**Background**

Builders of battery cabinets join their modules with heavy DC cables. Bolted lugs are slow to fit, leave live metal bare and can be swapped by mistake. The builders need a single-pole right-angle connector set: a receptacle on the cabinet wall and a cable plug. It is mated and parted with the current off.

**Goals**

- Carry 150 A continuously at 1000 V DC, with at most 45 K rise and 0.2 mΩ through the mated pair.
- Lock by pushing with at most 75 N. Release by hand without tools, with at most 20 N and 3 mm of travel.
- Let the locked plug turn through 360°.
- Hold a 150 N pull off the panel, and 100 N pressing the plug's cable end toward the panel.
- Keep a 12 mm test finger off live metal at the mating faces of both parted halves.
- Make no contact with a half of the other polarity.

**Constraints**

- 100,000 sets a year, at a factory cost of at most €6 a set.
- Panel: 2 mm sheet, 18 mm round cut-out, four M4 cap screws (heads 4 mm high) on a 19 mm square.
- Cable: 35 mm², jacket 11 to 12 mm. Both ends take standard 35 mm² crimp dies: barrel 8.2 mm inside, 11.5 mm outside, with 15 mm accessible.
- Room when mated: 35 mm in front of the panel's outer face and 35 mm behind it; 32 mm square on the panel; 65 mm from the mating axis to the plug's cable end.
- Mass: at most 100 g without cable.
- IP67 when mated; −30 to +55 °C ambient.
- Clearance of 8 mm and creepage of 14 mm from the rear live metal to the panel.
- Plastics to UL 94 V-0.

The designer's answer:

## What 150 A and a swinging cable ask for

At 55 °C ambient and 45 K rise the contacts reach 100 °C, so whatever presses metal together must keep its force there. At 0.2 mΩ the loss is 150² × 0.0002 = 4.5 W, which leaves along the copper into the cables.

Three loads size the plastics: a 150 N pull on the lock, 100 N on the cable end, and the push of mating. The awkward demand is that the plug must turn freely while its polarity keys stay engaged.

## Choices that set the layout

| Question | Option that loses | Choice |
|---|---|---|
| Copper round the corner | One-piece elbow: its 18 mm upright cannot pass a 12 mm neck, so the housing must split and gain a seam to seal | Straight terminal and socket tube, screwed together inside |
| Where the tube stands | On top of a full 11 mm bar: 5.5 mm taller, 35.2 mm in front of the panel | On a half-round tongue, 29.7 mm |
| Spring contact | Four fingers slotted in the copper tube: 37.5 A each, and soft copper relaxes at 100 °C | Separate cage of 18 leaves, 8.3 A each |
| Lock | Threaded ring: another large piece, and several turns among close neighbours | Side button with a latch in a round groove |
| Cable grip | One squeezed rubber bush that must both hold and seal | Toothed fingers hold, two rubber lips seal |
| Shells | Die-cast zinc: about 15 cm³ × 6.6 = 100 g for the shells alone | Glass-filled nylon |

The €6 aim favours straight copper turned from bar, and beryllium copper only in the cage.

## Copper path

The pin is Ø6, or 28 mm², so it carries 5.3 A/mm². The crimp barrels have 51 mm². The tongue has 48 mm², and 31 beside its M3 thread.

The tube's foot bears on 49 mm². An M3 screw at 1 N m clamps it with about 1 / (0.2 × 0.003) = 1,700 N, and a conical washer helps to keep that load as the joint warms and cools.

The tube's wall is thinner: 26 mm² round the cage and 17 mm² at the groove that holds the key sleeve. Both stretches share the current with the leaves.

The leaves' crowns stand about 0.2 mm inside the pin's surface. The current leaves each crown toward both ends, through 18 × 0.85 × 0.25 × 2 = 7.7 mm². The pin's metal enters the tube by 7.5 mm and passes the crowns by about 1.9 mm.

## Locking a plug that still turns

The receptacle's Ø17.8 collar enters an Ø18 well. Its latch groove is unbroken, so the plug can turn under lock. Four ribs stop the plug 5.4 mm from the flange, and its neck then swings over the 4 mm screw heads with 1.4 mm to spare. The ribs are 6 mm wide, so that each lands on about 4.4 mm² of the plug's rim; a 1.2 mm rib would land on 0.6 mm², and 100 N on it would press with over 150 MPa.

The latch moves along a chord of the collar. At rest it overlaps the rim by up to 1.2 mm on 4.4 mm². Pressed 2.1 mm, it clears the rim by 0.3 mm. The spring gives 2.6 N at rest and 6.3 N at full stroke (1.75 N/mm, compressed 1.5 and 3.6 mm). In mating, the rim's taper meets a ramp on the latch and pushes the button aside.

## Keys that swivel

Keys fixed to the plug would stop it turning. Five keys therefore sit on a sleeve that snaps onto the socket tube and turns there. Flared keyways in the collar steer the pointed keys into line. One crest between keyways leads the others by 0.6 mm, so that the sleeve is tipped to one side and cannot balance.

The other polarity takes four keys; its halves aren't in the model yet. I estimate that such a plug stops 8.6 mm short of home, before the pin's metal reaches the tube at 7.5 mm.

## Keeping water and fingers out

| Joint | Seal |
|---|---|
| Flange to panel | Gasket 1.5 mm thick in a 1.2 mm recess: 20% squeeze, limited by the rim |
| Collar to plug | Ribbed ring, about 23% |
| Neck to nut | O-ring, 1.5 mm cord in a 1.125 mm gap: 25% |
| Nut to jacket | Two Ø10.4 lips, 0.3 to 0.8 mm tight a side |

A nylon tip covers the pin's nose, and live metal starts 8.5 mm inside the collar. The gap round the tip is under 4 mm. On the plug, the key sleeve leaves a Ø6.2 mouth and, above its hooks, three slots about 1 mm wide.

Behind a 2 mm panel the boss stands 12.7 mm tall. That covers the clearance, but with the 1.5 mm across its end a plain boss would give barely 14 mm of creepage; three ribs take the surface path past 18 mm, as margin for dirt.

## Holding the cable

The last turn of the nut moves a 30° cone 1.5 mm over the sleeve's fingers. They close about 0.9 mm a side, from Ø12.2 to about Ø10.4, and bite 0.3 mm into the thinnest jacket. The sleeve surrounds the crimp barrel; the same sleeve placed behind the barrel would add 15 mm and break the 65 mm limit.

## Pieces and how they are made

| Pieces | Material | Process and what it asks |
|---|---|---|
| Elbow housing | PA6-GF30 V0 | Injection moulding with slides; 0.6° draft, cored thick places |
| Receptacle housing | PA6-GF30 V0 | Moulded round the pin; ribs and groove open to side slides |
| Gland nut | PA6-GF30 V0 | Unscrewing core; bore behind the thread under its minor diameter |
| Latch button, cone ring | PA6-GF30 V0 | Multi-cavity moulding |
| Key sleeve, clamp sleeve, touch tip | PA6 V0 | Moulding; unfilled, because hooks and fingers bend |
| Pin contact, cable terminal, socket tube | Copper ETP, silver plated | Turned from bar; terminal also milled |
| Contact spring | Beryllium copper | Stamped strip, closed into a cage, plated |
| Gasket, mating seal, cable seal | Silicone | Compression moulding |
| Button spring | Stainless steel | Coiled |

Bought: the M3 x 6 button-head screw, conical washer and 14.5 x 1.5 O-ring.

## Order of assembly

1. Mould the tip on the pin, then the housing round both. Fit the gasket.
2. Slide the terminal through the plug's neck, stand the tube on it through the well, and tighten washer and screw. The tube now pins the terminal.
3. Insert the contact spring, then the button spring and greased button, until its barb clicks into the roof window.
4. Fit the greased mating seal and snap on the key sleeve, which keeps seal and contact spring in.
5. Fit the greased O-ring and clamp sleeve. Put cable seal and cone ring in the nut, and screw it on to one turn short.

The installer takes off the nut and clamp sleeve, threads both on the cable, crimps it, slides the sleeve over the barrel and tightens the nut to the shoulder.

## Check against the brief

| Target | Verdict |
|---|---|
| 45 K at 150 A; 0.2 mΩ | To be tested; the tube's snap groove is the thinnest solid section |
| Mating within 75 N | To be tested. I estimate 18 N for the latch at friction 0.28 but about 100 N at 0.35, so the button must stay greased. The drag of contact spring and mating seal comes on top and has still to be worked out |
| Release within 20 N and 3 mm | Travel met, 2.1 mm; spring 6.3 N, friction to be tested |
| 360° under lock | Met: unbroken groove, turning sleeve, 1.4 mm over screw heads |
| 150 N pull | To be tested; 150 / 4.4 = 34 MPa at the latch, about 50 with all play taken up |
| 100 N on the cable end | To be tested. A stop rib sees 100 / 4.4 = 23 MPa if one takes it all, and the neck only 18 MPa; the collar must also take 100 × 0.057 = 5.7 N m |
| Finger safety | Met at the receptacle, under 4 mm round the pin's tip. Missed on the plug until its key sleeve has a firmer catch: the 6.2 mm mouth keeps the finger out only while the sleeve stays on |
| Other polarity | To be tested once its halves are drawn, with each plug in the other's receptacle |
| Cost €6, 100,000 sets a year | Not costed; served by bar-turned copper, one small spring-alloy piece and multi-cavity moulds. Piece prices, cycle times and assembly time at that volume are needed before release |
| Room | Met: 29.7 of 35 mm in front and behind, 28 of 32 mm square, 58.5 of 65 mm to the cable end with the nut loose |
| Mass 100 g | Met by estimate, 80 g |
| IP67, −30 to +55 °C | To be tested; the neck is sealed only with the nut tight |
| Clearance 8, creepage 14 mm | Met: over 12 and over 18 mm |
| V-0 | To be tested at the thinnest walls |
| Panel, cable and crimp dies | Met: Ø16.5 boss in the 18 mm cut-out, Ø4.5 holes on 19 mm; teeth open to Ø12.2 for a 12 mm jacket; barrels 8.2 mm inside, 11.5 mm outside, 15 mm clear |

The key sleeve's hooks catch only 0.25 mm, because its closed wall must stretch over the tube; if the pin and contact spring drag the sleeve off at parting, the plug's tube stands bare at 1000 V. Before release the sleeve needs a firmer catch, proved by a pull-off test against that drag. How to catch deeper has still to be worked out: the tube's groove is only 0.35 mm deep and already leaves the thinnest copper, and the sleeve must still pass over the tube without cracking. The model doesn't have this catch yet.

One trade-off remains. Jackets outside 11 to 12 mm need another clamp sleeve and seal.

design.py (build123d, millimetres) builds the pieces and their assembly, and ends with product, the parts list, where each made piece names the folder of its shop programs. Its other words: bodies: what moves as one, the first standing still; joins: how the copies of a body hold; joints: a tree, each at 0 in the pose drawn; after: joints that move first; holds_by: the pair that keeps a setting, or hand, or load; flexible: thin and springy; stops: copies that meet at the end of a range; springs: their two ends; order: each copy with the way it comes from, and how far; show: about six seconds of the product at work; stands: false if it is held, hung or bolted down; mounted: what a wall, door or bench holds; comes_out: pulls right out; bends: pressed aside as the other moves; limbs: a latch, tab or flap that bends as part of its piece; yearly: how many are made in a year; spec: the ratings, loads, sizes and flows of such a product; aside: pushed off its place meanwhile; tools: tool points with their payload.

FILE: design.py
"""Right-angle energy storage connector set, 150 A, 1000 V DC: panel receptacle and cable plug, mated."""
from math import cos, radians, sin, tan

from build123d import *


DRAFT = 0.6
SLOPE = tan(radians(DRAFT))
PLAY = 0.1  # a side, where mouldings slide
PRESS = 0.04  # interference in metal
HUG = 0.97  # bore of a silicone ring over the size of its seat
ON_BASE = (Align.CENTER, Align.CENTER, Align.MIN)

# Crimp barrels, as on a 35 mm2 compression lug
BARREL_D, BARREL_BORE, BARREL_OUT, EDGE = 11.5, 8.2, 15, 0.2
BARREL_DEPTH, DRILL_POINT = 14.5, 140
SIGHT_D, SIGHT_AT = 2.2, 12.6

# Elbow housing: z from its back, x from the socket's axis toward the cable
ELBOW_W, ELBOW_H, ELBOW_L = 20.5, 20, 21.5
HEAD_END, HEAD_R, BACK_R = 2, 5.5, 6.8
CABLE_Z = ELBOW_H / 2
SHOULDER_D, FLARE_X, FLARE_D, CORNER_X, CORNER_R = 18.5, 14.5, (22, 27.8), 17.5, 14.4
RIB_R, RIB_H = 0.8, 0.5
GRIP_RIBS = [(13.6, 0.5), (10, 0.5), (6.9, 14.5)]  # height, end
WELL_D, WELL_Z, WELL_LEAD = 18, 11.7, 0.25
STEM_D, STEM_TOP = 11, 17.8  # carries the mating seal
THREAD_D, THREAD_PITCH, NECK_L = 17, 1.5, 10  # M17 x 1.5, its helix drawn plain
RING_BORE, RING_CORD = 14.5, 1.5
RING_SEAT, RING_GROOVE, RING_LAND = 14.9, 2, 0.6  # a plain land parts the O-ring's groove from the thread
PANEL_X, PANEL_Y, PANEL_R, PANEL_DEPTH = (8.6, 16), (0.9, 8.7), 10.6, 0.4
WINDOW_X, WINDOW_Y = (11.3, 14.6), (1.1, 5.1)
DISH_L, DISH_H, DISH_DEPTH = 11.5, 8.6, 0.8
LABEL_X, LABEL, RELIEF = 17.8, (2.2, 8.4), 0.2
BADGE_X, BADGE_Z, BADGE_D, PLATE_Z, PLATE = 9, 15, 5, 10, (8.5, 2.8)
SLOT_X, SLOT, SLOT_PITCH, SLOTS, SLOT_DEPTH, SPINE = 8.5, (1.2, 4.2), 2.5, 5, 2.8, 1.4  # coring in the back
PIT, PIT_PITCH, PIT_DEPTH = (2.4, 4), 11.6, 4  # coring in the shoulder
CHEEK, CHEEK_PITCH, CHEEK_DEPTH = (6.5, 1.8), 15.2, 7  # coring beside the tongue

# Button, in the elbow's x and y
BUTTON_Z, BUTTON_H, STROKE = 14.8, 6.4, 2.1
PAD_X, PAD_L, PAD_H, PAD_Y, PAD_T = 10.7, 7.4, 5.8, 11.8, 2.3
PAD_SLOPE, PAD_LINES_X, PAD_LINE_PITCH, PAD_LINE = 4, -2, 1.1, (0.5, 4)
SLIDER_X, SLIDER_Y = (5.9, 14.5), (-4.1, 9.9)
NOSE_W, NOSE_L = 3.6, 3.2  # the latch's end runs in a slot of its own, so that the collar can't cock the button
BAY_X, BAY_Y = 10.6, (-2.8, 9.1)
ARM_X, ARM_T, BARB, BARB_START = (11.6, 14.3), 0.7, 0.75, 3.3
LATCH_LAND, LATCH_FLOAT, LATCH_CLEAR, LATCH_RAMP = 0.4, 0.2, 0.3, 1.4
SPRING_X, SPRING_Z, SPRING_D, SPRING_WIRE, SPRING_COILS, SPRING_FREE = 12.4, 15.8, 3.6, 0.4, 4, 6.8
POCKET_END = SLIDER_Y[0] - STROKE
SPRING_Y, SPRING_L = POCKET_END - NOSE_L, NOSE_L + STROKE

# Receptacle housing: z from the flange's front face toward the barrel
FLANGE, FLANGE_R, FLANGE_T, RIM_W, RECESS = 28, 3, 4.3, 1, 1.2
HOLE_D, HOLE_PITCH = 4.5, 19  # ISO 273 clearance for M4
GASKET_T = 1.5
GASKET_WEB, GASKET_BEAD, GASKET_COLLAR = 0.6, 0.9, 0.6  # hollowed underneath, so that the squeezed beads have room
CUT_OUT, BEAD_BORE = 18, 19  # the gasket's ring bead lies under the panel, outside its cut-out
BOSS_D, BOSS_ROOT, BOSS_TOP = 16.5, 14.6, 19
BOSS_FOOT, SHED_D, SHED_W, SHED_PITCH, SHEDS, LIP_T = 7.2, 16.2, 1.6, 2.8, 3, 0.6
SHUT_OFF_D, SHUT_OFF_DEPTH = 12.6, 0.3
COLLAR_D, COLLAR_BORE, COLLAR_MOUTH, COLLAR_L = 17.8, 13, 14.4, 13.4
CATCH_W, CATCH_LEAD, CATCH_END, GROOVE_D, GROOVE_W = 2, 1.4, 16.8, 15.3, 2.4
GROOVE_RAMP = 2.4  # the groove's flank is drawn out to clear the latch's long ramp
STOP_L, STOP_W, STOP_R = 5.4, 6, 10
KEYED_Z, FUNNEL_L, FLOOR_Z = -6.7, 4, 4.4  # the other polarity's four keys stop here, before the pin's metal reaches the socket
CREST_LAG = 0.6  # one crest between the keyways leads the others, and decides which way the sleeve turns
FLANGE_Z = ELBOW_H + STOP_L
LATCH_Z = FLANGE_Z - COLLAR_L + CATCH_W + LATCH_FLOAT

# Pin contact: z from its nose
PIN_D, TIP_D = 6, 5.9
PIN_Z, PIN_LEAD, TIP_L = 20.5, 0.3, 7
STUD_D, STUD_L, STUD_NECK_D, STUD_NECK_L, STUD_NECK_Z = 3.5, 5.8, 2.5, 0.9, -3.9  # the touch tip is moulded over this necked stud
SHANK_Z, SHANK_D, SHANK_L, WAIST_D, WAIST_L = 11, 10, 5, 8.5, 2.5  # knurl and waist lock it in the boss
PIN_L = FLANGE_Z + BOSS_TOP + BARREL_OUT - PIN_Z

# Cable terminal, in the elbow's x
TONGUE_D, TONGUE_X = 11, (-6, 16.5)
TERMINAL_END = ELBOW_L + NECK_L + BARREL_OUT

# Socket tube: z from its foot on the terminal
TUBE_D, TUBE_BORE, TUBE_L, TUBE_LEAD = 9, 6.9, 18, 1.2
SUMP_D, TUBE_FLOOR = 6.1, 1  # the sump guides the touch tip
SNAP_Z, SNAP_W, SNAP_D = 10, 1.6, 8.3
SCREW_D, SCREW_PITCH, SCREW_L, SCREW_HOLE, SCREW_HEAD, SCREW_KEY = 3, 0.5, 6, 3.4, (5.7, 1.65), 2  # ISO 7380 M3, tightened to 1 N m
WASHER_D, WASHER_BORE, WASHER_T = 5.5, 3.2, 0.45  # conical safety washer, pressed flat

# Contact spring: z from its waist
LEAVES, LEAF_W, LEAF_TURN, CAGE_BAND, CAGE_T, SEAM = 18, 0.85, 18, 1.2, 0.25, 0.25
LEAF_L, LEAF_ROOT, CROWN_R, CROWN_BEND = 8, 0.35, 2.9, 0.5
LEAF_FOOT = 1  # the far band is parted into a foot for each leaf
FACET_CORE = 2.6  # the band's corners are bent round a polygon of this inner radius
FACET_R = (TUBE_BORE + PRESS) / 2 - FACET_CORE / cos(radians(180 / LEAVES))
BAND_R = FACET_CORE + FACET_R - CAGE_T / 2
BAND_Z = LEAF_L / 2 + LEAF_ROOT
CAGE_L = CAGE_BAND + LEAF_ROOT + LEAF_L + LEAF_FOOT
CAGE_SEAT = CAGE_L + PLAY

# Key sleeve: z from its foot
SLEEVE_D, SLEEVE_L, SLEEVE_LIP, MOUTH_D, MOUTH_CHAMFER = 11, 11.5, 1.35, 6.2, 0.8
FOOT_D, FOOT_T, FOOT_BLEND = 12.9, 0.7, 0.4
KEYS, KEY_ANGLE, KEY_W, KEY_R = 5, 18, 1.2, 6.4
KEY_POINT = 0.8
HOOKS, HOOK_ANGLE, HOOK_ARC, HOOK_R = 3, 40, 30, 4.25  # a hook under each window
SLEEVE_Z = STEM_TOP + PLAY
HOOK_Z = CABLE_Z + SNAP_Z + SNAP_W - 2 * PLAY - SLEEVE_Z

# Mating seal
SEAL_L, SEAL_D, SEAL_RIB_D, SEAL_RIB_W, SEAL_RIBS, SEAL_PITCH = 5.6, 12, 13.6, 1, 3, 1.7

# Gland nut: z from its mouth
NUT_D, NUT_L, BAND_D, BAND_L, GRIP_END = 20, 35.5, 18.8, 2.3, 25.5
TAIL_D, TAIL_AT, OUTLET_D, OUTLET_L = 17.4, 30, 13.6, 1.6
FLUTE_BANDS, FLUTES, FLUTE_ANGLE, FLUTE_PITCH, FLUTE_FLOOR, FLUTE_FALL = 6, 6, 70, 0.9, 9.55, 1
SKIRT_BORE, SKIRT_MOUTH, SKIRT_L = 17.15, 17.7, 2.8  # the plain bore that seals on the O-ring
NUT_THREAD_L, NUT_BORE = 11.5, 15.3  # under the thread's minor diameter, so that the core unscrews
SEAT_D, SEAT_L = 14.3, 4.8
SEAT_Z = NUT_L - OUTLET_L - SEAT_L
NUT_GAP = THREAD_PITCH  # as sold, without a cable; the last turn closes the fingers, covers the O-ring and stops on the elbow's shoulder
NUT_X = ELBOW_L + NUT_GAP

# Clamp sleeve, cone ring and cable seal: in the tightened nut the teeth bite 0.3 into the thinnest jacket
JACKET = (11, 12)  # of a 35 mm2 battery cable; other jackets take another sleeve and seal
CLAMP_D, CLAMP_BORE, FINGERS, FINGER_L, FINGER_GAP = 15.15, 13, 8, 10, 1.2
TOOTH_BORE, TOOTH_L, TOOTH_LAND, FINGER_END = 12.2, 1.3, 0.4, 13.4
CONE_ANGLE, CONE_MOUTH, CONE_BORE, CONE_L = 30, 14, 12.6, 2
GROMMET_L, GROMMET_D, GROMMET_BORE = 4.2, 14.6, 13.1
GROMMET_LIP_D, GROMMET_LIP_ROOT, GROMMET_LIP_TIP = 10.4, 1, 0.4
CONE_SLOPE = tan(radians(CONE_ANGLE))
CONE_X = NUT_X + SEAT_Z - CONE_L
GROMMET_X = NUT_X + NUT_L - OUTLET_L - GROMMET_L
CLAMP_L = CONE_X + (CONE_MOUTH - FINGER_END + PLAY) / 2 / CONE_SLOPE - ELBOW_L - NECK_L


def turned(*outline):
    """A solid about z from (diameter, z) corners."""
    with BuildPart() as solid:
        with BuildSketch(Plane.XZ):
            Polygon(*[(d / 2, z) for d, z in outline], align=None)
        revolve(axis=Axis.Z)
    return solid.part


def drafted(d, length):
    """The diameter that d opens to over a length of draft."""
    return d + 2 * length * SLOPE


def drilled(d, depth):
    """A drilled hole from z = 0 down, with its point."""
    return turned((0, 0), (d, 0), (d, -depth), (0, -depth - d / 2 / tan(radians(DRILL_POINT / 2))))


def span(xs, ys):
    """A rectangle between two x and two y."""
    return Face(Wire.make_polygon([(xs[0], ys[0]), (xs[1], ys[0]), (xs[1], ys[1]), (xs[0], ys[1])]))


def crimp_bore():
    """A crimp barrel's bore, with its mouth at z = 0 and its sight hole toward -y."""
    with BuildPart() as bore:
        add(drilled(BARREL_BORE, BARREL_DEPTH))
        add(turned((0, 0), (BARREL_BORE + 2 * EDGE, 0), (BARREL_BORE, -EDGE), (0, -EDGE)))
        with BuildSketch(Plane.XZ), Locations((0, -SIGHT_AT)):
            Circle(SIGHT_D / 2)
        extrude(amount=BARREL_D)
    return bore.part


def pin_blank():
    waist, head = SHANK_Z + SHANK_L, STUD_NECK_Z - STUD_NECK_L
    return turned((0, -STUD_L), (STUD_D, -STUD_L), (STUD_D, head), (STUD_NECK_D, head), (STUD_NECK_D, STUD_NECK_Z), (STUD_D, STUD_NECK_Z), (STUD_D, 0),
                  (TIP_D, 0), (PIN_D, PIN_LEAD), (PIN_D, SHANK_Z), (SHANK_D, SHANK_Z), (SHANK_D, waist), (WAIST_D, waist),
                  (WAIST_D, waist + WAIST_L), (BARREL_D, waist + WAIST_L), (BARREL_D, PIN_L), (0, PIN_L))


def make_pin_contact():
    with BuildPart() as pin:
        add(pin_blank())
        chamfer(pin.edges().sort_by(Axis.Z)[-1], EDGE)
        add(Pos(Z=PIN_L) * crimp_bore(), mode=Mode.SUBTRACT)
    return pin.part


def make_touch_tip():
    with BuildPart() as tip:
        with BuildSketch():
            Circle(TIP_D / 2)
        extrude(amount=-TIP_L, taper=DRAFT)
        fillet(tip.edges().sort_by(Axis.Z)[0], 0.5)
        add(pin_blank(), mode=Mode.SUBTRACT)
    return tip.part


def keyed_bore():
    """The collar's bore. The keyways flare until they meet in crests, so that they turn the key sleeve into line."""
    half, keyed_d = KEY_W / 2 + 2 * PLAY, SLEEVE_D + 4 * PLAY
    wide = (KEY_R + 4 * PLAY) * sin(radians(180 / KEYS))

    def flank(side, leads):
        crest = KEYED_Z if leads else KEYED_Z + CREST_LAG
        throat = crest + FUNNEL_L
        return [(side * wide, -COLLAR_L), (side * wide, crest), (side * (half + (FLOOR_Z - throat) * SLOPE), throat), (side * half, FLOOR_Z)]

    with BuildPart() as bore:
        add(turned((0, -COLLAR_L), (COLLAR_D, -COLLAR_L), (COLLAR_D, KEYED_Z), (drafted(keyed_d, FLOOR_Z - KEYED_Z), KEYED_Z), (keyed_d, FLOOR_Z), (0, FLOOR_Z)))
        for i in range(KEYS):
            with BuildSketch(Plane.YZ.rotated((0, 0, KEY_ANGLE + i * 360 / KEYS)).offset(SLEEVE_D / 3)):
                Polygon(*flank(1, i == 0), *reversed(flank(-1, i == 1)), align=None)
            extrude(amount=KEY_R)
        add(turned((0, -COLLAR_L), (COLLAR_MOUTH, -COLLAR_L), (drafted(COLLAR_BORE, FLOOR_Z + COLLAR_L - 0.8), 0.8 - COLLAR_L), (COLLAR_BORE, FLOOR_Z), (0, FLOOR_Z)),
            mode=Mode.INTERSECT)
    return bore.part


def make_receptacle_housing():
    seat, mouth = FLANGE_T - RECESS, -COLLAR_L
    groove = mouth + CATCH_W
    with BuildPart() as housing:
        # Flange, gasket recess and screw holes
        with BuildSketch():
            RectangleRounded(FLANGE, FLANGE, FLANGE_R)
        extrude(amount=FLANGE_T, taper=DRAFT)
        with BuildSketch(Plane.XY.offset(seat)):
            RectangleRounded(FLANGE - 2 * RIM_W, FLANGE - 2 * RIM_W, FLANGE_R - RIM_W)
        extrude(amount=RECESS, taper=-2, mode=Mode.SUBTRACT)
        with GridLocations(HOLE_PITCH, HOLE_PITCH, 2, 2):
            Cone(HOLE_D / 2, drafted(HOLE_D, seat) / 2, seat, align=ON_BASE, mode=Mode.SUBTRACT)
        # Boss with creepage ribs
        add(turned((0, seat), (drafted(BOSS_D, BOSS_FOOT - seat), seat), (BOSS_D, BOSS_FOOT), (BOSS_ROOT, BOSS_FOOT), (BOSS_ROOT, BOSS_TOP), (0, BOSS_TOP)))
        with BuildSketch(Plane.XZ):
            with Locations([(SHED_D / 2, BOSS_FOOT + (i + 1) * SHED_PITCH) for i in range(SHEDS)]):
                RectangleRounded(2, SHED_W, 0.5, align=Align.MAX)
            with Locations((BOSS_D / 2, BOSS_FOOT + SHEDS * SHED_PITCH)):
                Rectangle(2, LIP_T, align=(Align.MAX, Align.CENTER))
        revolve(axis=Axis.Z)
        # Collar with its tapered rim and latch groove, and four ribs that stop on the plug
        add(turned((0, 0), (COLLAR_D, 0), (COLLAR_D, groove + GROOVE_W + GROOVE_RAMP), (GROOVE_D, groove + GROOVE_W), (GROOVE_D, groove),
                   (COLLAR_D, groove), (COLLAR_D, mouth + CATCH_LEAD), (CATCH_END, mouth), (0, mouth)))
        fillet(housing.edges().sort_by(Axis.Z)[0], 0.3)
        with BuildSketch(), PolarLocations(STOP_R, 4):
            RectangleRounded(2, STOP_W, 0.4, align=(Align.MAX, Align.CENTER))
        extrude(amount=-STOP_L, taper=DRAFT)
        add(keyed_bore(), mode=Mode.SUBTRACT)
        # The pin is moulded in, and the sleeve that holds it leaves a sunk ring
        with Locations((0, 0, BOSS_TOP)):
            Hole(SHUT_OFF_D / 2, SHUT_OFF_DEPTH)
        add(Pos(Z=PIN_Z - FLANGE_Z) * pin_blank(), mode=Mode.SUBTRACT)
    return housing.part


def make_panel_gasket():
    inset = RIM_W + PLAY
    with BuildPart() as gasket:
        with BuildSketch():
            RectangleRounded(FLANGE - 2 * inset, FLANGE - 2 * inset, FLANGE_R - inset)
            Circle(HUG * BOSS_D / 2, mode=Mode.SUBTRACT)
            with GridLocations(HOLE_PITCH, HOLE_PITCH, 2, 2):
                Circle(HOLE_D / 2, mode=Mode.SUBTRACT)
        extrude(amount=GASKET_T)
        with BuildSketch():
            Rectangle(FLANGE - 2 * (inset + GASKET_BEAD), HOLE_PITCH)
            Rectangle(HOLE_PITCH, FLANGE - 2 * (inset + GASKET_BEAD))
            Circle(BEAD_BORE / 2 + GASKET_BEAD, mode=Mode.SUBTRACT)
            Circle(BEAD_BORE / 2)
            Circle(HUG * BOSS_D / 2 + GASKET_COLLAR, mode=Mode.SUBTRACT)
            with GridLocations(HOLE_PITCH, HOLE_PITCH, 2, 2):
                Circle(HOLE_D / 2 + GASKET_BEAD, mode=Mode.SUBTRACT)
        extrude(amount=GASKET_T - GASKET_WEB, mode=Mode.SUBTRACT)
    return gasket.part


def head_line(radius, end):
    """The elbow seen from above: a round head, and straight flanks to x = end."""
    with BuildLine() as line:
        Line((end, radius), (0, radius))
        CenterArc((0, 0), radius, 90, 180)
        Line((0, -radius), (end, -radius))
    return line.wire()


def terminal_room():
    """What the neck's core leaves: round for the barrel, half round for the tongue."""
    start, step, end = TONGUE_X[0] - 3 * PLAY, TONGUE_X[1] - 1.5 * PLAY, ELBOW_L + NECK_L
    with BuildPart() as room:
        with BuildSketch(Plane.YZ.offset(step)):
            with Locations((0, CABLE_Z)):
                Circle(drafted(TONGUE_D + 2 * PLAY, step - start) / 2)
            add(span((-TONGUE_D, TONGUE_D), (0, CABLE_Z + PLAY + (step - start) * SLOPE)), mode=Mode.INTERSECT)
        extrude(amount=start - step, taper=DRAFT)
        with BuildSketch(Plane.YZ.offset(end)), Locations((0, CABLE_Z)):
            Circle(drafted(BARREL_D + 2 * PLAY, end - step) / 2)
        extrude(amount=step - end, taper=DRAFT)
    return room.part


def button_room():
    """The finger dish and the button's pocket, which ends in the nose's slot and the spring's bore."""
    depth = ELBOW_W / 2 - SPRING_Y
    with BuildPart() as room:
        with BuildSketch(Plane.XZ.offset(-ELBOW_W / 2)), Locations((PAD_X, BUTTON_Z)):
            RectangleRounded(DISH_L, DISH_H, 2)
        extrude(amount=DISH_DEPTH, taper=20)
        with BuildSketch(Plane.XZ.offset(-ELBOW_W / 2)), Locations((sum(SLIDER_X) / 2, BUTTON_Z)):
            Rectangle(drafted(SLIDER_X[1] - SLIDER_X[0] + 2 * PLAY, depth), drafted(BUTTON_H + 2 * PLAY, depth))
        extrude(amount=depth - NOSE_L, taper=DRAFT)
        with BuildSketch(Plane.XZ.offset(-SPRING_Y)):
            add(span((SLIDER_X[0] - PLAY, SLIDER_X[0] + NOSE_W + PLAY), (LATCH_Z - PLAY, BUTTON_Z + BUTTON_H / 2 + PLAY)))
            with Locations((SPRING_X, SPRING_Z)):
                Circle(SPRING_D / 2 + PLAY)
        extrude(amount=-NOSE_L, taper=-DRAFT)
    return room.part


def make_elbow_housing():
    side, cable_axis = ELBOW_W / 2, Location((0, 0, CABLE_Z), (0, 90, 0))
    rib_line, thread, end = side + RIB_H - RIB_R, ELBOW_L + RING_GROOVE, ELBOW_L + NECK_L
    well = drafted(WELL_D, ELBOW_H - WELL_LEAD - WELL_Z)
    with BuildPart() as elbow:
        # Body with a rounded back, flaring to a square before the conical shoulder
        extrude(Face(head_line(side, HEAD_END).close()), ELBOW_H, dir=(0, 0, 1))
        fillet(elbow.edges().group_by(Axis.Z)[0].sort_by(Axis.X)[:-1], HEAD_R)
        with BuildSketch(Plane.YZ.offset(HEAD_END)) as body:
            add(span((-side, side), (0, ELBOW_H)))
            fillet(body.vertices().group_by(Axis.Y)[0], BACK_R)
        extrude(amount=ELBOW_L - HEAD_END)
        with BuildPart():
            extrude(span((FLARE_X, ELBOW_L), (-side, side)), CABLE_Z)
            add(cable_axis * turned((0, FLARE_X), (FLARE_D[0], FLARE_X), (FLARE_D[1], CORNER_X), (FLARE_D[1], ELBOW_L), (0, ELBOW_L)), mode=Mode.INTERSECT)
        add(cable_axis * turned((2 * CORNER_R, CORNER_X), (2 * CORNER_R, ELBOW_L), (SHOULDER_D, ELBOW_L)), mode=Mode.SUBTRACT)
        for height, rib_end in GRIP_RIBS:
            with BuildSketch(Plane.YZ.offset(rib_end)), Locations((rib_line, height)):
                Circle(RIB_R)
            sweep(path=Pos(Z=height) * head_line(rib_line, rib_end))
        # Neck: O-ring groove and thread
        add(cable_axis * turned((0, ELBOW_L), (RING_SEAT, ELBOW_L), (RING_SEAT, thread), (THREAD_D, thread), (THREAD_D, end - 0.8), (THREAD_D - 1.6, end), (0, end)))
        # Coring in the back
        with BuildSketch(), Locations((SLOT_X, 0)), GridLocations(SLOT_PITCH, SLOT[1] + SPINE, SLOTS, 2):
            RectangleRounded(*SLOT, 0.4)
        extrude(amount=SLOT_DEPTH, taper=2, mode=Mode.SUBTRACT)
        with BuildSketch(), Locations((CORNER_X, 0)), GridLocations(0, PIT_PITCH, 1, 2):
            RectangleRounded(*PIT, 0.6)
        extrude(amount=PIT_DEPTH, taper=2, mode=Mode.SUBTRACT)
        with BuildSketch(Plane.XY.offset(ELBOW_H)) as panels:
            add(span(PANEL_X, PANEL_Y))
            Circle(PANEL_R, mode=Mode.SUBTRACT)
            fillet(panels.vertices(), 0.9)
            mirror(about=Plane.XZ)
        extrude(amount=PANEL_DEPTH, dir=(0, 0, -1), mode=Mode.SUBTRACT)
        with Locations((LABEL_X, 0, ELBOW_H)):
            Box(*LABEL, 2 * RELIEF, mode=Mode.SUBTRACT)
        with BuildSketch(Plane.XZ.offset(side)):
            with Locations((BADGE_X, BADGE_Z)):
                Circle(BADGE_D / 2)
            with Locations((BADGE_X, PLATE_Z)):
                Rectangle(*PLATE)
        extrude(amount=RELIEF)
        # Well for the collar, and the socket tube's bore
        add(turned((0, CABLE_Z), (TUBE_D + 1.5 * PLAY, CABLE_Z), (drafted(TUBE_D + 1.5 * PLAY, STEM_TOP - CABLE_Z), STEM_TOP), (STEM_D, STEM_TOP),
                   (drafted(STEM_D, STEM_TOP - WELL_Z), WELL_Z), (WELL_D, WELL_Z), (well, ELBOW_H - WELL_LEAD), (well + 2 * WELL_LEAD, ELBOW_H), (0, ELBOW_H)),
            mode=Mode.SUBTRACT)
        with BuildSketch(Plane.XY.offset(WELL_Z)), GridLocations(0, CHEEK_PITCH, 1, 2):
            SlotOverall(*CHEEK)
        extrude(amount=-CHEEK_DEPTH, taper=1, mode=Mode.SUBTRACT)
        add(terminal_room(), mode=Mode.SUBTRACT)
        add(button_room(), mode=Mode.SUBTRACT)
        # Window in which the button's barb catches
        with BuildSketch(Plane.XY.offset(ELBOW_H)):
            add(span(WINDOW_X, WINDOW_Y))
        extrude(amount=BUTTON_Z - ELBOW_H, taper=DRAFT, mode=Mode.SUBTRACT)
    return elbow.part


def make_latch_button():
    top, latch = BUTTON_H / 2, LATCH_Z - BUTTON_Z
    catch = WINDOW_Y[1] - (ELBOW_H - BUTTON_Z - top) * SLOPE
    clear = COLLAR_D / 2 + LATCH_CLEAR
    face = Plane(Pos(PAD_X, PAD_Y) * Rot(Z=PAD_SLOPE) * Plane.XZ.location)
    with BuildPart() as button:
        # Sloping finger pad with two grip lines
        with BuildSketch(Plane.XZ.offset(PAD_T - PAD_Y)), Locations((PAD_X, 0)):
            RectangleRounded(PAD_L, PAD_H, 1)
        extrude(amount=-2 * PAD_T)
        split(bisect_by=face, keep=Keep.TOP)
        fillet(button.faces().sort_by(Axis.Y)[-1].edges(), 0.4)
        with BuildSketch(face), Locations((PAD_LINES_X, 0)), GridLocations(PAD_LINE_PITCH, 0, 2, 1):
            Rectangle(*PAD_LINE)
        extrude(amount=-RELIEF)
        # Slider
        for reach in (top - latch, -top - latch):
            with BuildSketch(Plane.XY.offset(latch)):
                add(span(SLIDER_X, SLIDER_Y))
                add(span((BAY_X, SLIDER_X[1]), BAY_Y), mode=Mode.SUBTRACT)
            extrude(amount=reach, taper=DRAFT)
        with BuildSketch(Plane.XY.offset(latch)):
            add(span((SLIDER_X[0], SLIDER_X[0] + NOSE_W), (SLIDER_Y[0] - NOSE_L, BAY_Y[0])))
        extrude(amount=top - latch, taper=DRAFT)
        # Latch: a notch that frees the collar when pressed, room for the rim below, a ramp above
        with BuildSketch(Plane.XY.offset(latch)):
            Circle(clear)
        extrude(amount=-top - latch, taper=-DRAFT, mode=Mode.SUBTRACT)
        for y, z in ((STROKE, -top), (STROKE, latch + LATCH_LAND), (STROKE - LATCH_RAMP, top)):
            with BuildSketch(Plane.XY.offset(z)), Locations((0, y)):
                SlotCenterPoint((0, (STROKE + PLAY - y) / 2), (0, 0), 2 * clear)
        loft(ruled=True, mode=Mode.SUBTRACT)
        # Spring peg, and the barbed arm that keeps the button in
        with BuildSketch(Plane.XZ.offset(-SLIDER_Y[0] - PLAY)), Locations((SPRING_X, SPRING_Z - BUTTON_Z)):
            Circle(SPRING_D / 2 - SPRING_WIRE - PLAY)
        extrude(amount=1.5, taper=3)
        with BuildSketch(Plane.YZ.offset(ARM_X[0])):
            Polygon((BAY_Y[0] - PLAY, top - ARM_T), (catch, top - ARM_T), (catch, top + BARB), (catch - BARB, top + BARB), (BARB_START, top),
                    (BAY_Y[0] - PLAY, top), align=None)
        extrude(amount=ARM_X[1] - ARM_X[0])
    return button.part


def make_button_spring():
    with BuildPart() as spring:
        Cylinder(SPRING_D / 2, SPRING_L, align=ON_BASE)
        Hole(SPRING_D / 2 - SPRING_WIRE)
    return spring.part


def make_cable_terminal():
    with BuildPart() as terminal:
        with BuildSketch(Plane.YZ.offset(TONGUE_X[0])):
            Circle(TONGUE_D / 2)
        extrude(amount=TONGUE_X[1] - TONGUE_X[0])
        chamfer(terminal.edges().sort_by(Axis.X)[0], EDGE)
        split(bisect_by=Plane.XY, keep=Keep.BOTTOM)
        Hole(SCREW_D / 2)
        with BuildSketch(Plane.YZ.offset(TONGUE_X[1])):
            Circle(BARREL_D / 2)
        extrude(amount=TERMINAL_END - TONGUE_X[1])
        chamfer(terminal.edges().sort_by(Axis.X)[-1], EDGE)
        add(Location((TERMINAL_END, 0, 0), (0, 90, -90)) * crimp_bore(), mode=Mode.SUBTRACT)  # with a sight hole on top
    return terminal.part


def make_socket_tube():
    with BuildPart() as tube:
        add(turned((SCREW_HOLE, 0), (TUBE_D - 2 * EDGE, 0), (TUBE_D, EDGE), (TUBE_D, TUBE_L - TUBE_LEAD), (SNAP_D, TUBE_L), (SCREW_HOLE, TUBE_L)))
        add(turned((SNAP_D, SNAP_Z), (TUBE_D, SNAP_Z), (TUBE_D, SNAP_Z + SNAP_W), (SNAP_D, SNAP_Z + SNAP_W)), mode=Mode.SUBTRACT)
        with Locations((0, 0, TUBE_L)):
            Hole(SUMP_D / 2, TUBE_L - TUBE_FLOOR)
            CounterSinkHole(TUBE_BORE / 2, TUBE_BORE / 2 + EDGE, CAGE_SEAT, 90)
    return tube.part


def make_corner_screw():
    head_d, head_h = SCREW_HEAD
    with BuildPart() as screw:
        add(turned((0, -SCREW_L), (SCREW_D, -SCREW_L), (SCREW_D, 0), (head_d, 0), (head_d, head_h), (0, head_h)))
        fillet(screw.edges().sort_by(Axis.Z)[-1], 1.4)
        with BuildSketch(Plane.XY.offset(head_h)):
            RegularPolygon(SCREW_KEY / 2, 6, major_radius=False)
        extrude(amount=-1.1, mode=Mode.SUBTRACT)
    return screw.part


def make_conical_washer():
    with BuildPart() as washer:
        Cylinder(WASHER_D / 2, WASHER_T, align=ON_BASE)
        Hole(WASHER_BORE / 2)
    return washer.part


def make_contact_spring():
    """A cage of slanted leaves. Each stands on the tube at both ends, and is folded to a round crown that bears on the pin at the waist."""
    root = Rot(Z=LEAF_TURN) * Pos(BAND_R, 0, LEAF_L / 2)
    facing = (root.position - Vector(CROWN_R, 0, 0)).cross(root.y_axis.direction)
    across = Plane((CROWN_R, 0, 0), x_dir=(1, 0, 0), z_dir=(0, -facing.Z, facing.Y))
    wing, y = across.to_local_coords(root.position) * 3, root.position.Y
    half = LEAF_W / 2 * cos(radians(LEAF_TURN))
    with BuildPart() as leaf:
        with BuildSketch(across):
            with BuildLine():
                FilletPolyline((wing.X, wing.Y), (0, 0), (wing.X, -wing.Y), radius=CROWN_BEND + CAGE_T / 2)
                offset(amount=CAGE_T / 2)
            make_face()
        extrude(amount=LEAF_L, both=True)
        with BuildSketch(Plane.YZ):
            Polygon((y + half, LEAF_L / 2), (y - half, LEAF_L / 2), (-y - half, -LEAF_L / 2), (half - y, -LEAF_L / 2), align=None)
        extrude(amount=TUBE_BORE, mode=Mode.INTERSECT)
        with Locations(root, Rot(X=180) * root):
            Box(CAGE_T, LEAF_W, LEAF_FOOT, align=ON_BASE)
    with BuildPart() as cage:
        with BuildSketch(Plane.XY.offset(BAND_Z)):
            RegularPolygon(FACET_CORE, LEAVES, major_radius=False, rotation=180 / LEAVES)
            offset(amount=FACET_R)
            offset(amount=-CAGE_T, mode=Mode.SUBTRACT)
            with PolarLocations(TUBE_BORE / 2, 1, 180 / LEAVES):
                Rectangle(1, SEAM, mode=Mode.SUBTRACT)
        extrude(amount=CAGE_BAND)
        with PolarLocations(0, LEAVES, -LEAF_TURN):
            add(leaf.part)
    return cage.part


def at_hooks(*section):
    """A section of (radius, z) corners, swept through the arc of each hook."""
    with BuildPart() as sectors:
        for i in range(HOOKS):
            with BuildSketch(Plane.XZ.rotated((0, 0, HOOK_ANGLE + i * 360 / HOOKS - HOOK_ARC / 2))):
                Polygon(*section, align=None)
            revolve(axis=Axis.Z, revolution_arc=HOOK_ARC)
    return sectors.part


def hook_windows():
    inner, outer = HOOK_R - 0.35, TUBE_D / 2 + 2 * PLAY
    return at_hooks((inner, HOOK_Z), (outer, HOOK_Z), (outer + PLAY, SLEEVE_L), (inner - PLAY, SLEEVE_L))


def make_key_sleeve():
    bore, lip, eaves = TUBE_D + 2 * PLAY, SLEEVE_L - SLEEVE_LIP, SLEEVE_L - 2 * KEY_POINT
    with BuildPart() as sleeve:
        add(turned((drafted(bore, lip), 0), (FOOT_D, 0), (FOOT_D - 0.1, FOOT_T), (drafted(SLEEVE_D, SLEEVE_L), FOOT_T + FOOT_BLEND), (SLEEVE_D, SLEEVE_L),
                   (MOUTH_D + 2 * MOUTH_CHAMFER, SLEEVE_L), (MOUTH_D, SLEEVE_L - MOUTH_CHAMFER), (MOUTH_D, lip), (bore, lip)))
        with BuildPart(mode=Mode.PRIVATE) as key:
            with BuildSketch():
                Rectangle(1.3, KEY_W + 2 * PLAY, align=(Align.MAX, Align.CENTER))
            extrude(amount=SLEEVE_L, taper=DRAFT)
            with BuildSketch(Plane.YZ):
                Polygon((KEY_W, 0), (KEY_W, eaves), (0, SLEEVE_L), (-KEY_W, eaves), (-KEY_W, 0), align=None)
            extrude(amount=-KEY_R, mode=Mode.INTERSECT)
        with PolarLocations(KEY_R, KEYS, KEY_ANGLE):
            add(key.part)
        # Snap hooks, each under the window that moulds it
        add(at_hooks((HOOK_R, HOOK_Z), (HOOK_R, HOOK_Z - 0.4), (bore / 2 + 0.2, HOOK_Z - 2), (bore / 2 + 0.2, HOOK_Z)))
        add(hook_windows(), mode=Mode.SUBTRACT)
    return sleeve.part


def make_mating_seal():
    with BuildPart() as seal:
        with BuildSketch(Plane.XZ):
            add(span((HUG * STEM_D / 2, SEAL_D / 2), (0, SEAL_L)))
            with Locations((SEAL_RIB_D / 2, SEAL_L / 2 + 3 * PLAY)), GridLocations(0, SEAL_PITCH, 1, SEAL_RIBS):
                SlotOverall(1.4 * SEAL_RIB_W, SEAL_RIB_W, align=(Align.MAX, Align.CENTER))
        revolve(axis=Axis.Z)
    return seal.part


def make_neck_o_ring():
    with BuildPart() as ring:
        Torus((RING_BORE + RING_CORD) / 2, RING_CORD / 2)
    return ring.part


def make_gland_nut():
    lip = NUT_L - OUTLET_L
    with BuildPart() as nut:
        add(turned((0, 0), (BAND_D, 0), (drafted(BAND_D, BAND_L), BAND_L), (NUT_D, BAND_L), (drafted(NUT_D, BAND_L - GRIP_END), GRIP_END),
                   (drafted(TAIL_D, NUT_L - TAIL_AT), TAIL_AT), (TAIL_D, NUT_L), (0, NUT_L)))
        rings = nut.edges().filter_by(GeomType.CIRCLE).sort_by(Axis.Z)
        fillet(rings[-3:-1], 6)
        fillet(nut.edges().sort_by(Axis.Z)[-1], 1)
        # Sealing skirt, thread, bore, the cone ring's ledge, seal seat and outlet
        add(turned((0, 0), (SKIRT_MOUTH, 0), (drafted(SKIRT_BORE, SKIRT_L - 0.4), 0.4), (SKIRT_BORE, SKIRT_L), (THREAD_D, SKIRT_L), (THREAD_D, NUT_THREAD_L),
                   (NUT_BORE, NUT_THREAD_L), (drafted(NUT_BORE, NUT_THREAD_L - SEAT_Z), SEAT_Z), (drafted(SEAT_D, SEAT_L), SEAT_Z), (SEAT_D, lip),
                   (OUTLET_D, lip), (OUTLET_D + 0.4, NUT_L), (0, NUT_L)), mode=Mode.SUBTRACT)
        # Bands of flutes, which fall toward the tail for draft
        with BuildPart(mode=Mode.PRIVATE) as flute:
            with BuildSketch(Plane.XY.offset(BAND_L)):
                Polygon((0, 0), Vector(0.77, 0).rotate(Axis.Z, -FLUTE_ANGLE / 2), Vector(0.77, 0).rotate(Axis.Z, FLUTE_ANGLE / 2), align=None)
            extrude(amount=TAIL_AT - BAND_L, dir=(-tan(radians(FLUTE_FALL)), 0, 1))
        with PolarLocations(FLUTE_FLOOR, FLUTE_BANDS), GridLocations(0, FLUTE_PITCH, 1, FLUTES):
            add(flute.part, mode=Mode.SUBTRACT)
    return nut.part


def make_clamp_sleeve():
    """A collet: the cone ring closes its fingers, and their teeth bite the jacket."""
    crest, tooth = CLAMP_L - (drafted(CLAMP_D, -CLAMP_L) - FINGER_END) / 2 / CONE_SLOPE, CLAMP_L - TOOTH_L
    with BuildPart() as sleeve:
        add(turned((drafted(CLAMP_BORE, tooth), 0), (CLAMP_D, 0), (drafted(CLAMP_D, -crest), crest), (FINGER_END, CLAMP_L), (CONE_BORE, CLAMP_L),
                   (TOOTH_BORE, tooth + TOOTH_LAND), (TOOTH_BORE, tooth), (CLAMP_BORE, tooth)))
        with BuildSketch(Plane.XY.offset(CLAMP_L)), PolarLocations(CLAMP_BORE / 2, FINGERS):
            Rectangle(4, FINGER_GAP)
        extrude(amount=-FINGER_L, taper=DRAFT, mode=Mode.SUBTRACT)
    return sleeve.part


def make_cone_ring():
    """Pressed into the nut up to its ledge, it also keeps the cable seal in."""
    outer = drafted(NUT_BORE, NUT_THREAD_L - SEAT_Z) + 2 * PRESS
    with BuildPart() as ring:
        add(turned((CONE_MOUTH, 0), (drafted(outer, CONE_L), 0), (outer, CONE_L), (CONE_BORE, CONE_L), (CONE_BORE, (CONE_MOUTH - CONE_BORE) / 2 / CONE_SLOPE)))
    return ring.part


def make_cable_seal():
    with BuildPart() as seal:
        add(turned((GROMMET_LIP_D, 0), (GROMMET_D, 0), (GROMMET_D, GROMMET_L / 2), (GROMMET_BORE, GROMMET_L / 2), (GROMMET_BORE, GROMMET_LIP_ROOT),
                   (GROMMET_LIP_D, GROMMET_LIP_TIP)))
        mirror(about=Plane.XY.offset(GROMMET_L / 2))
    return seal.part


def on_cable(x):
    return Location((x, 0, CABLE_Z), (0, 90, 0))


if __name__ == "__main__":
    assembly = Compound(children=[
        Location((0, 0, 0)) * make_elbow_housing(),  # Elbow housing-1
        Location((0, 0, CABLE_Z)) * make_cable_terminal(),  # Cable terminal-1
        Location((0, 0, CABLE_Z)) * make_socket_tube(),  # Socket tube-1
        Location((0, 0, CABLE_Z + TUBE_FLOOR)) * make_conical_washer(),  # Conical washer-1
        Location((0, 0, CABLE_Z + TUBE_FLOOR + WASHER_T)) * make_corner_screw(),  # Corner screw-1
        Location((0, 0, CABLE_Z + TUBE_L - CAGE_SEAT + LEAF_FOOT + LEAF_L / 2), (0, 0, 140)) * make_contact_spring(),  # Contact spring-1
        Location((0, 0, WELL_Z)) * make_mating_seal(),  # Mating seal-1
        Location((0, 0, SLEEVE_Z)) * make_key_sleeve(),  # Key sleeve-1
        Location((0, 0, BUTTON_Z)) * make_latch_button(),  # Latch button-1
        Location((SPRING_X, SPRING_Y, SPRING_Z), (-90, 0, 0)) * make_button_spring(),  # Button spring-1
        on_cable(ELBOW_L + RING_CORD / 2) * make_neck_o_ring(),  # Neck O-ring-1
        on_cable(ELBOW_L + NECK_L) * make_clamp_sleeve(),  # Clamp sleeve-1
        on_cable(CONE_X) * make_cone_ring(),  # Cone ring-1
        on_cable(GROMMET_X) * make_cable_seal(),  # Cable seal-1
        on_cable(NUT_X) * make_gland_nut(),  # Gland nut-1
        Location((0, 0, FLANGE_Z)) * make_receptacle_housing(),  # Receptacle housing-1
        Location((0, 0, PIN_Z)) * make_pin_contact(),  # Pin contact-1
        Location((0, 0, PIN_Z)) * make_touch_tip(),  # Touch tip-1
        Location((0, 0, FLANGE_Z + FLANGE_T - RECESS)) * make_panel_gasket(),  # Panel gasket-1
    ])

UP, DOWN, CABLE_WAY, BUTTON_WAY = [0, 0, 1], [0, 0, -1], [1, 0, 0], [0, 1, 0]
UNPLUG, TIGHT = 22, -360 * NUT_GAP / THREAD_PITCH
HOUSING = {"material": "PA6-GF30 V0", "finish": "#1b2029 plastic"}
NYLON = {"material": "PA6 V0", "finish": "#1b2029 plastic"}
COPPER = {"material": "copper ETP", "finish": "silver"}
SILICONE = {"material": "silicone", "finish": "#f0eef0 rubber"}

product = {
    "name": "Right-angle energy storage connector set, 150 A",
    "yearly": 100000,
    "pieces": {
        "Elbow housing": {"folder": "elbow_housing", **HOUSING, "threads": [
            {"male": True, "d": THREAD_D, "pitch": THREAD_PITCH, "from": [ELBOW_L + RING_GROOVE + RING_LAND, 0, CABLE_Z], "to": [ELBOW_L + NECK_L, 0, CABLE_Z]}]},
        "Cable terminal": {"folder": "cable_terminal", **COPPER},
        "Socket tube": {"folder": "socket_tube", **COPPER},
        "Corner screw": {"bought": f"ISO7380 M{SCREW_D}x{SCREW_L}", "material": "stainless steel 304", "finish": "stainless steel"},
        "Conical washer": {"bought": f"conical spring washer, serrated, {WASHER_BORE} x {WASHER_D} x {WASHER_T}", "material": "stainless spring steel 301",
                           "finish": "stainless steel", "grams": 0.06},
        "Contact spring": {"folder": "contact_spring", "material": "beryllium copper", "finish": "gold", "flexible": True},  # C17200 strip in temper TM06
        "Mating seal": {"folder": "mating_seal", **SILICONE},
        "Key sleeve": {"folder": "key_sleeve", **NYLON},
        "Latch button": {"folder": "latch_button", **HOUSING},
        "Button spring": {"folder": "button_spring", "material": "stainless steel 304", "finish": "stainless steel"},
        "Neck O-ring": {"bought": f"ORING {RING_BORE}x{RING_CORD}", "material": "silicone", "finish": "#c8452a rubber"},
        "Clamp sleeve": {"folder": "clamp_sleeve", **NYLON, "flexible": True},  # only its fingers bend
        "Cone ring": {"folder": "cone_ring", **HOUSING},
        "Cable seal": {"folder": "cable_seal", **SILICONE},
        "Gland nut": {"folder": "gland_nut", **HOUSING, "threads": [
            {"male": False, "d": THREAD_D, "pitch": THREAD_PITCH, "from": [0, 0, SKIRT_L], "to": [0, 0, NUT_THREAD_L]}]},
        "Receptacle housing": {"folder": "receptacle_housing", **HOUSING},
        "Pin contact": {"folder": "pin_contact", **COPPER},
        "Touch tip": {"folder": "touch_tip", **NYLON},
        "Panel gasket": {"folder": "panel_gasket", **SILICONE},
    },
    "stands": False,
    "mounted": ["Receptacle housing-1"],  # by the installer's four M4 screws
    "bodies": {
        "plug": ["Elbow housing-1"],
        "button": ["Latch button-1"],
        "nut": ["Gland nut-1", "Cone ring-1", "Cable seal-1"],
        "sleeve": ["Key sleeve-1"],
        "receptacle": ["Receptacle housing-1", "Pin contact-1", "Touch tip-1", "Panel gasket-1"],
    },
    "joins": [
        ["Cone ring-1", "Gland nut-1", "press"],
        ["Contact spring-1", "Socket tube-1", "press"],  # a split band sprung into the bore, between the ledge and the key sleeve's lip
        ["Receptacle housing-1", "Pin contact-1", "overmould"],
        ["Touch tip-1", "Pin contact-1", "overmould"],
        ["Panel gasket-1", "Receptacle housing-1", "press"],  # stretched over the boss until the panel clamps it
        ["Key sleeve-1", "Socket tube-1", "snap"],
    ],
    "joints": [
        {"name": "press", "type": "slide", "on": "plug", "moves": "button", "at": [PAD_X, PAD_Y, BUTTON_Z], "axis": [0, -1, 0], "range": [0, STROKE]},
        {"name": "swivel", "type": "hinge", "on": "plug", "moves": "sleeve", "at": [0, 0, ELBOW_H], "axis": UP,
         "holds_by": ["Mating seal-1", "Receptacle housing-1"]},
        {"name": "unplug", "type": "slide", "on": "sleeve", "moves": "receptacle", "at": [0, 0, ELBOW_H], "axis": UP, "range": [0, UNPLUG],
         "after": {"press": STROKE}, "comes_out": True, "holds_by": ["Latch button-1", "Receptacle housing-1"]},
        {"name": "gland", "type": "screw", "on": "plug", "moves": "nut", "at": [NUT_X, 0, CABLE_Z], "axis": CABLE_WAY, "pitch": THREAD_PITCH,
         "range": [TIGHT, 6 * 360], "comes_out": True, "holds_by": ["Clamp sleeve-1", "Cone ring-1"]},
    ],
    "stops": [
        {"joint": "press", "at": 0, "between": ["barb", "Elbow housing-1"]},
        {"joint": "press", "at": STROKE, "between": ["Latch button-1", "Elbow housing-1"]},
        {"joint": "unplug", "at": 0, "between": ["Receptacle housing-1", "Elbow housing-1"]},
        {"joint": "gland", "at": TIGHT, "between": ["Gland nut-1", "Elbow housing-1"]},
    ],
    "limbs": [{"name": "barb", "of": "Latch button-1", "box": [[ARM_X[0] - PLAY, BAY_Y[0] + PLAY, BUTTON_H / 2 - ARM_T - PLAY], [ARM_X[1] + PLAY, WINDOW_Y[1] + PLAY, BUTTON_H]],
               "at": [ARM_X[0], BAY_Y[0] + PLAY, BUTTON_Z + (BUTTON_H - ARM_T) / 2], "axis": [-1, 0, 0], "range": [0, 5]}],
    "bends": [["Contact spring-1", "Pin contact-1"], ["Contact spring-1", "Touch tip-1"], ["Clamp sleeve-1", "Cone ring-1"]],
    "springs": [{"copy": "Button spring-1", "from": ["plug", [SPRING_X, SPRING_Y, SPRING_Z]], "to": ["button", [SPRING_X, SLIDER_Y[0], SPRING_Z]]}],
    "order": [
        {"put": ["Elbow housing-1"]},
        {"put": ["Cable terminal-1"], "from": CABLE_WAY, "travel": 40},
        {"put": ["Socket tube-1"], "from": UP, "travel": 20},
        {"put": ["Conical washer-1"], "from": UP, "travel": 20},
        {"put": ["Corner screw-1"], "from": UP, "travel": 25},
        {"put": ["Contact spring-1"], "from": UP, "travel": 20},
        {"put": ["Button spring-1"], "from": BUTTON_WAY, "travel": 25},
        {"put": ["Latch button-1"], "from": BUTTON_WAY, "travel": 25},
        {"put": ["Mating seal-1"], "from": UP, "travel": 20},
        {"put": ["Key sleeve-1"], "from": UP, "travel": 15},
        {"put": ["Neck O-ring-1"], "from": CABLE_WAY, "travel": 30},
        {"put": ["Clamp sleeve-1"], "from": CABLE_WAY, "travel": 20},
        {"group": "nut", "steps": [
            {"put": ["Gland nut-1"]},
            {"put": ["Cable seal-1"], "from": [-1, 0, 0], "travel": 40},
            {"put": ["Cone ring-1"], "from": [-1, 0, 0], "travel": 40}]},
        {"put": ["@nut"], "from": CABLE_WAY, "travel": 40},  # as sold; the installer takes it off to crimp the cable
        {"group": "receptacle", "steps": [
            {"put": ["Pin contact-1"]},
            {"put": ["Touch tip-1"], "from": DOWN, "travel": 15},  # moulded on the pin, not pushed on
            {"put": ["Receptacle housing-1"], "from": DOWN, "travel": 40},  # moulded round the tipped pin, not pushed on
            {"put": ["Panel gasket-1"], "from": UP, "travel": 35}]},
        {"put": ["@receptacle"], "from": UP, "travel": UNPLUG, "aside": {"Latch button-1": [0, -STROKE, 0], "barb": [0, -STROKE, 0]}},  # the rim itself cams the latch aside
    ],
    "show": [
        {"move": {"press": STROKE}, "seconds": 0.5},
        {"move": {"unplug": UNPLUG}, "seconds": 1.3},
        {"move": {"unplug": 0}, "seconds": 1.3},
        {"move": {"press": 0}, "seconds": 0.4},
        {"move": {"swivel": 360}, "seconds": 2.5},
    ],
    "spec": {
        "volts": 1000, "amps": 150, "hz": 0, "ka": 4, "bil_kv": 8, "watts_lost": 4.5, "cooling": "AN", "ip": 67, "grams": 80,
        "lubricant": {"of": "silicone grease", "on": ["Latch button-1", "Mating seal-1", "Neck O-ring-1"]},
        "mates": [["Receptacle housing-1", f"holes {HOLE_PITCH}"], ["Receptacle housing-1", f"panel boss {CUT_OUT}"],
                  ["Pin contact-1", "crimp barrel 35 mm2"], ["Cable terminal-1", "crimp barrel 35 mm2"],
                  ["Cable seal-1", f"cable jacket {JACKET[0]} to {JACKET[1]}"]],
        "swap": {"pull": DOWN, "grip": "Elbow housing-1", "release": "press", "live": False, "tools": False},
        "loads": [{"on": "Elbow housing-1", "newtons": 150, "way": DOWN}, {"on": "Gland nut-1", "newtons": 100, "way": UP}, {"joint": "press", "newtons": 60}],
    },
}
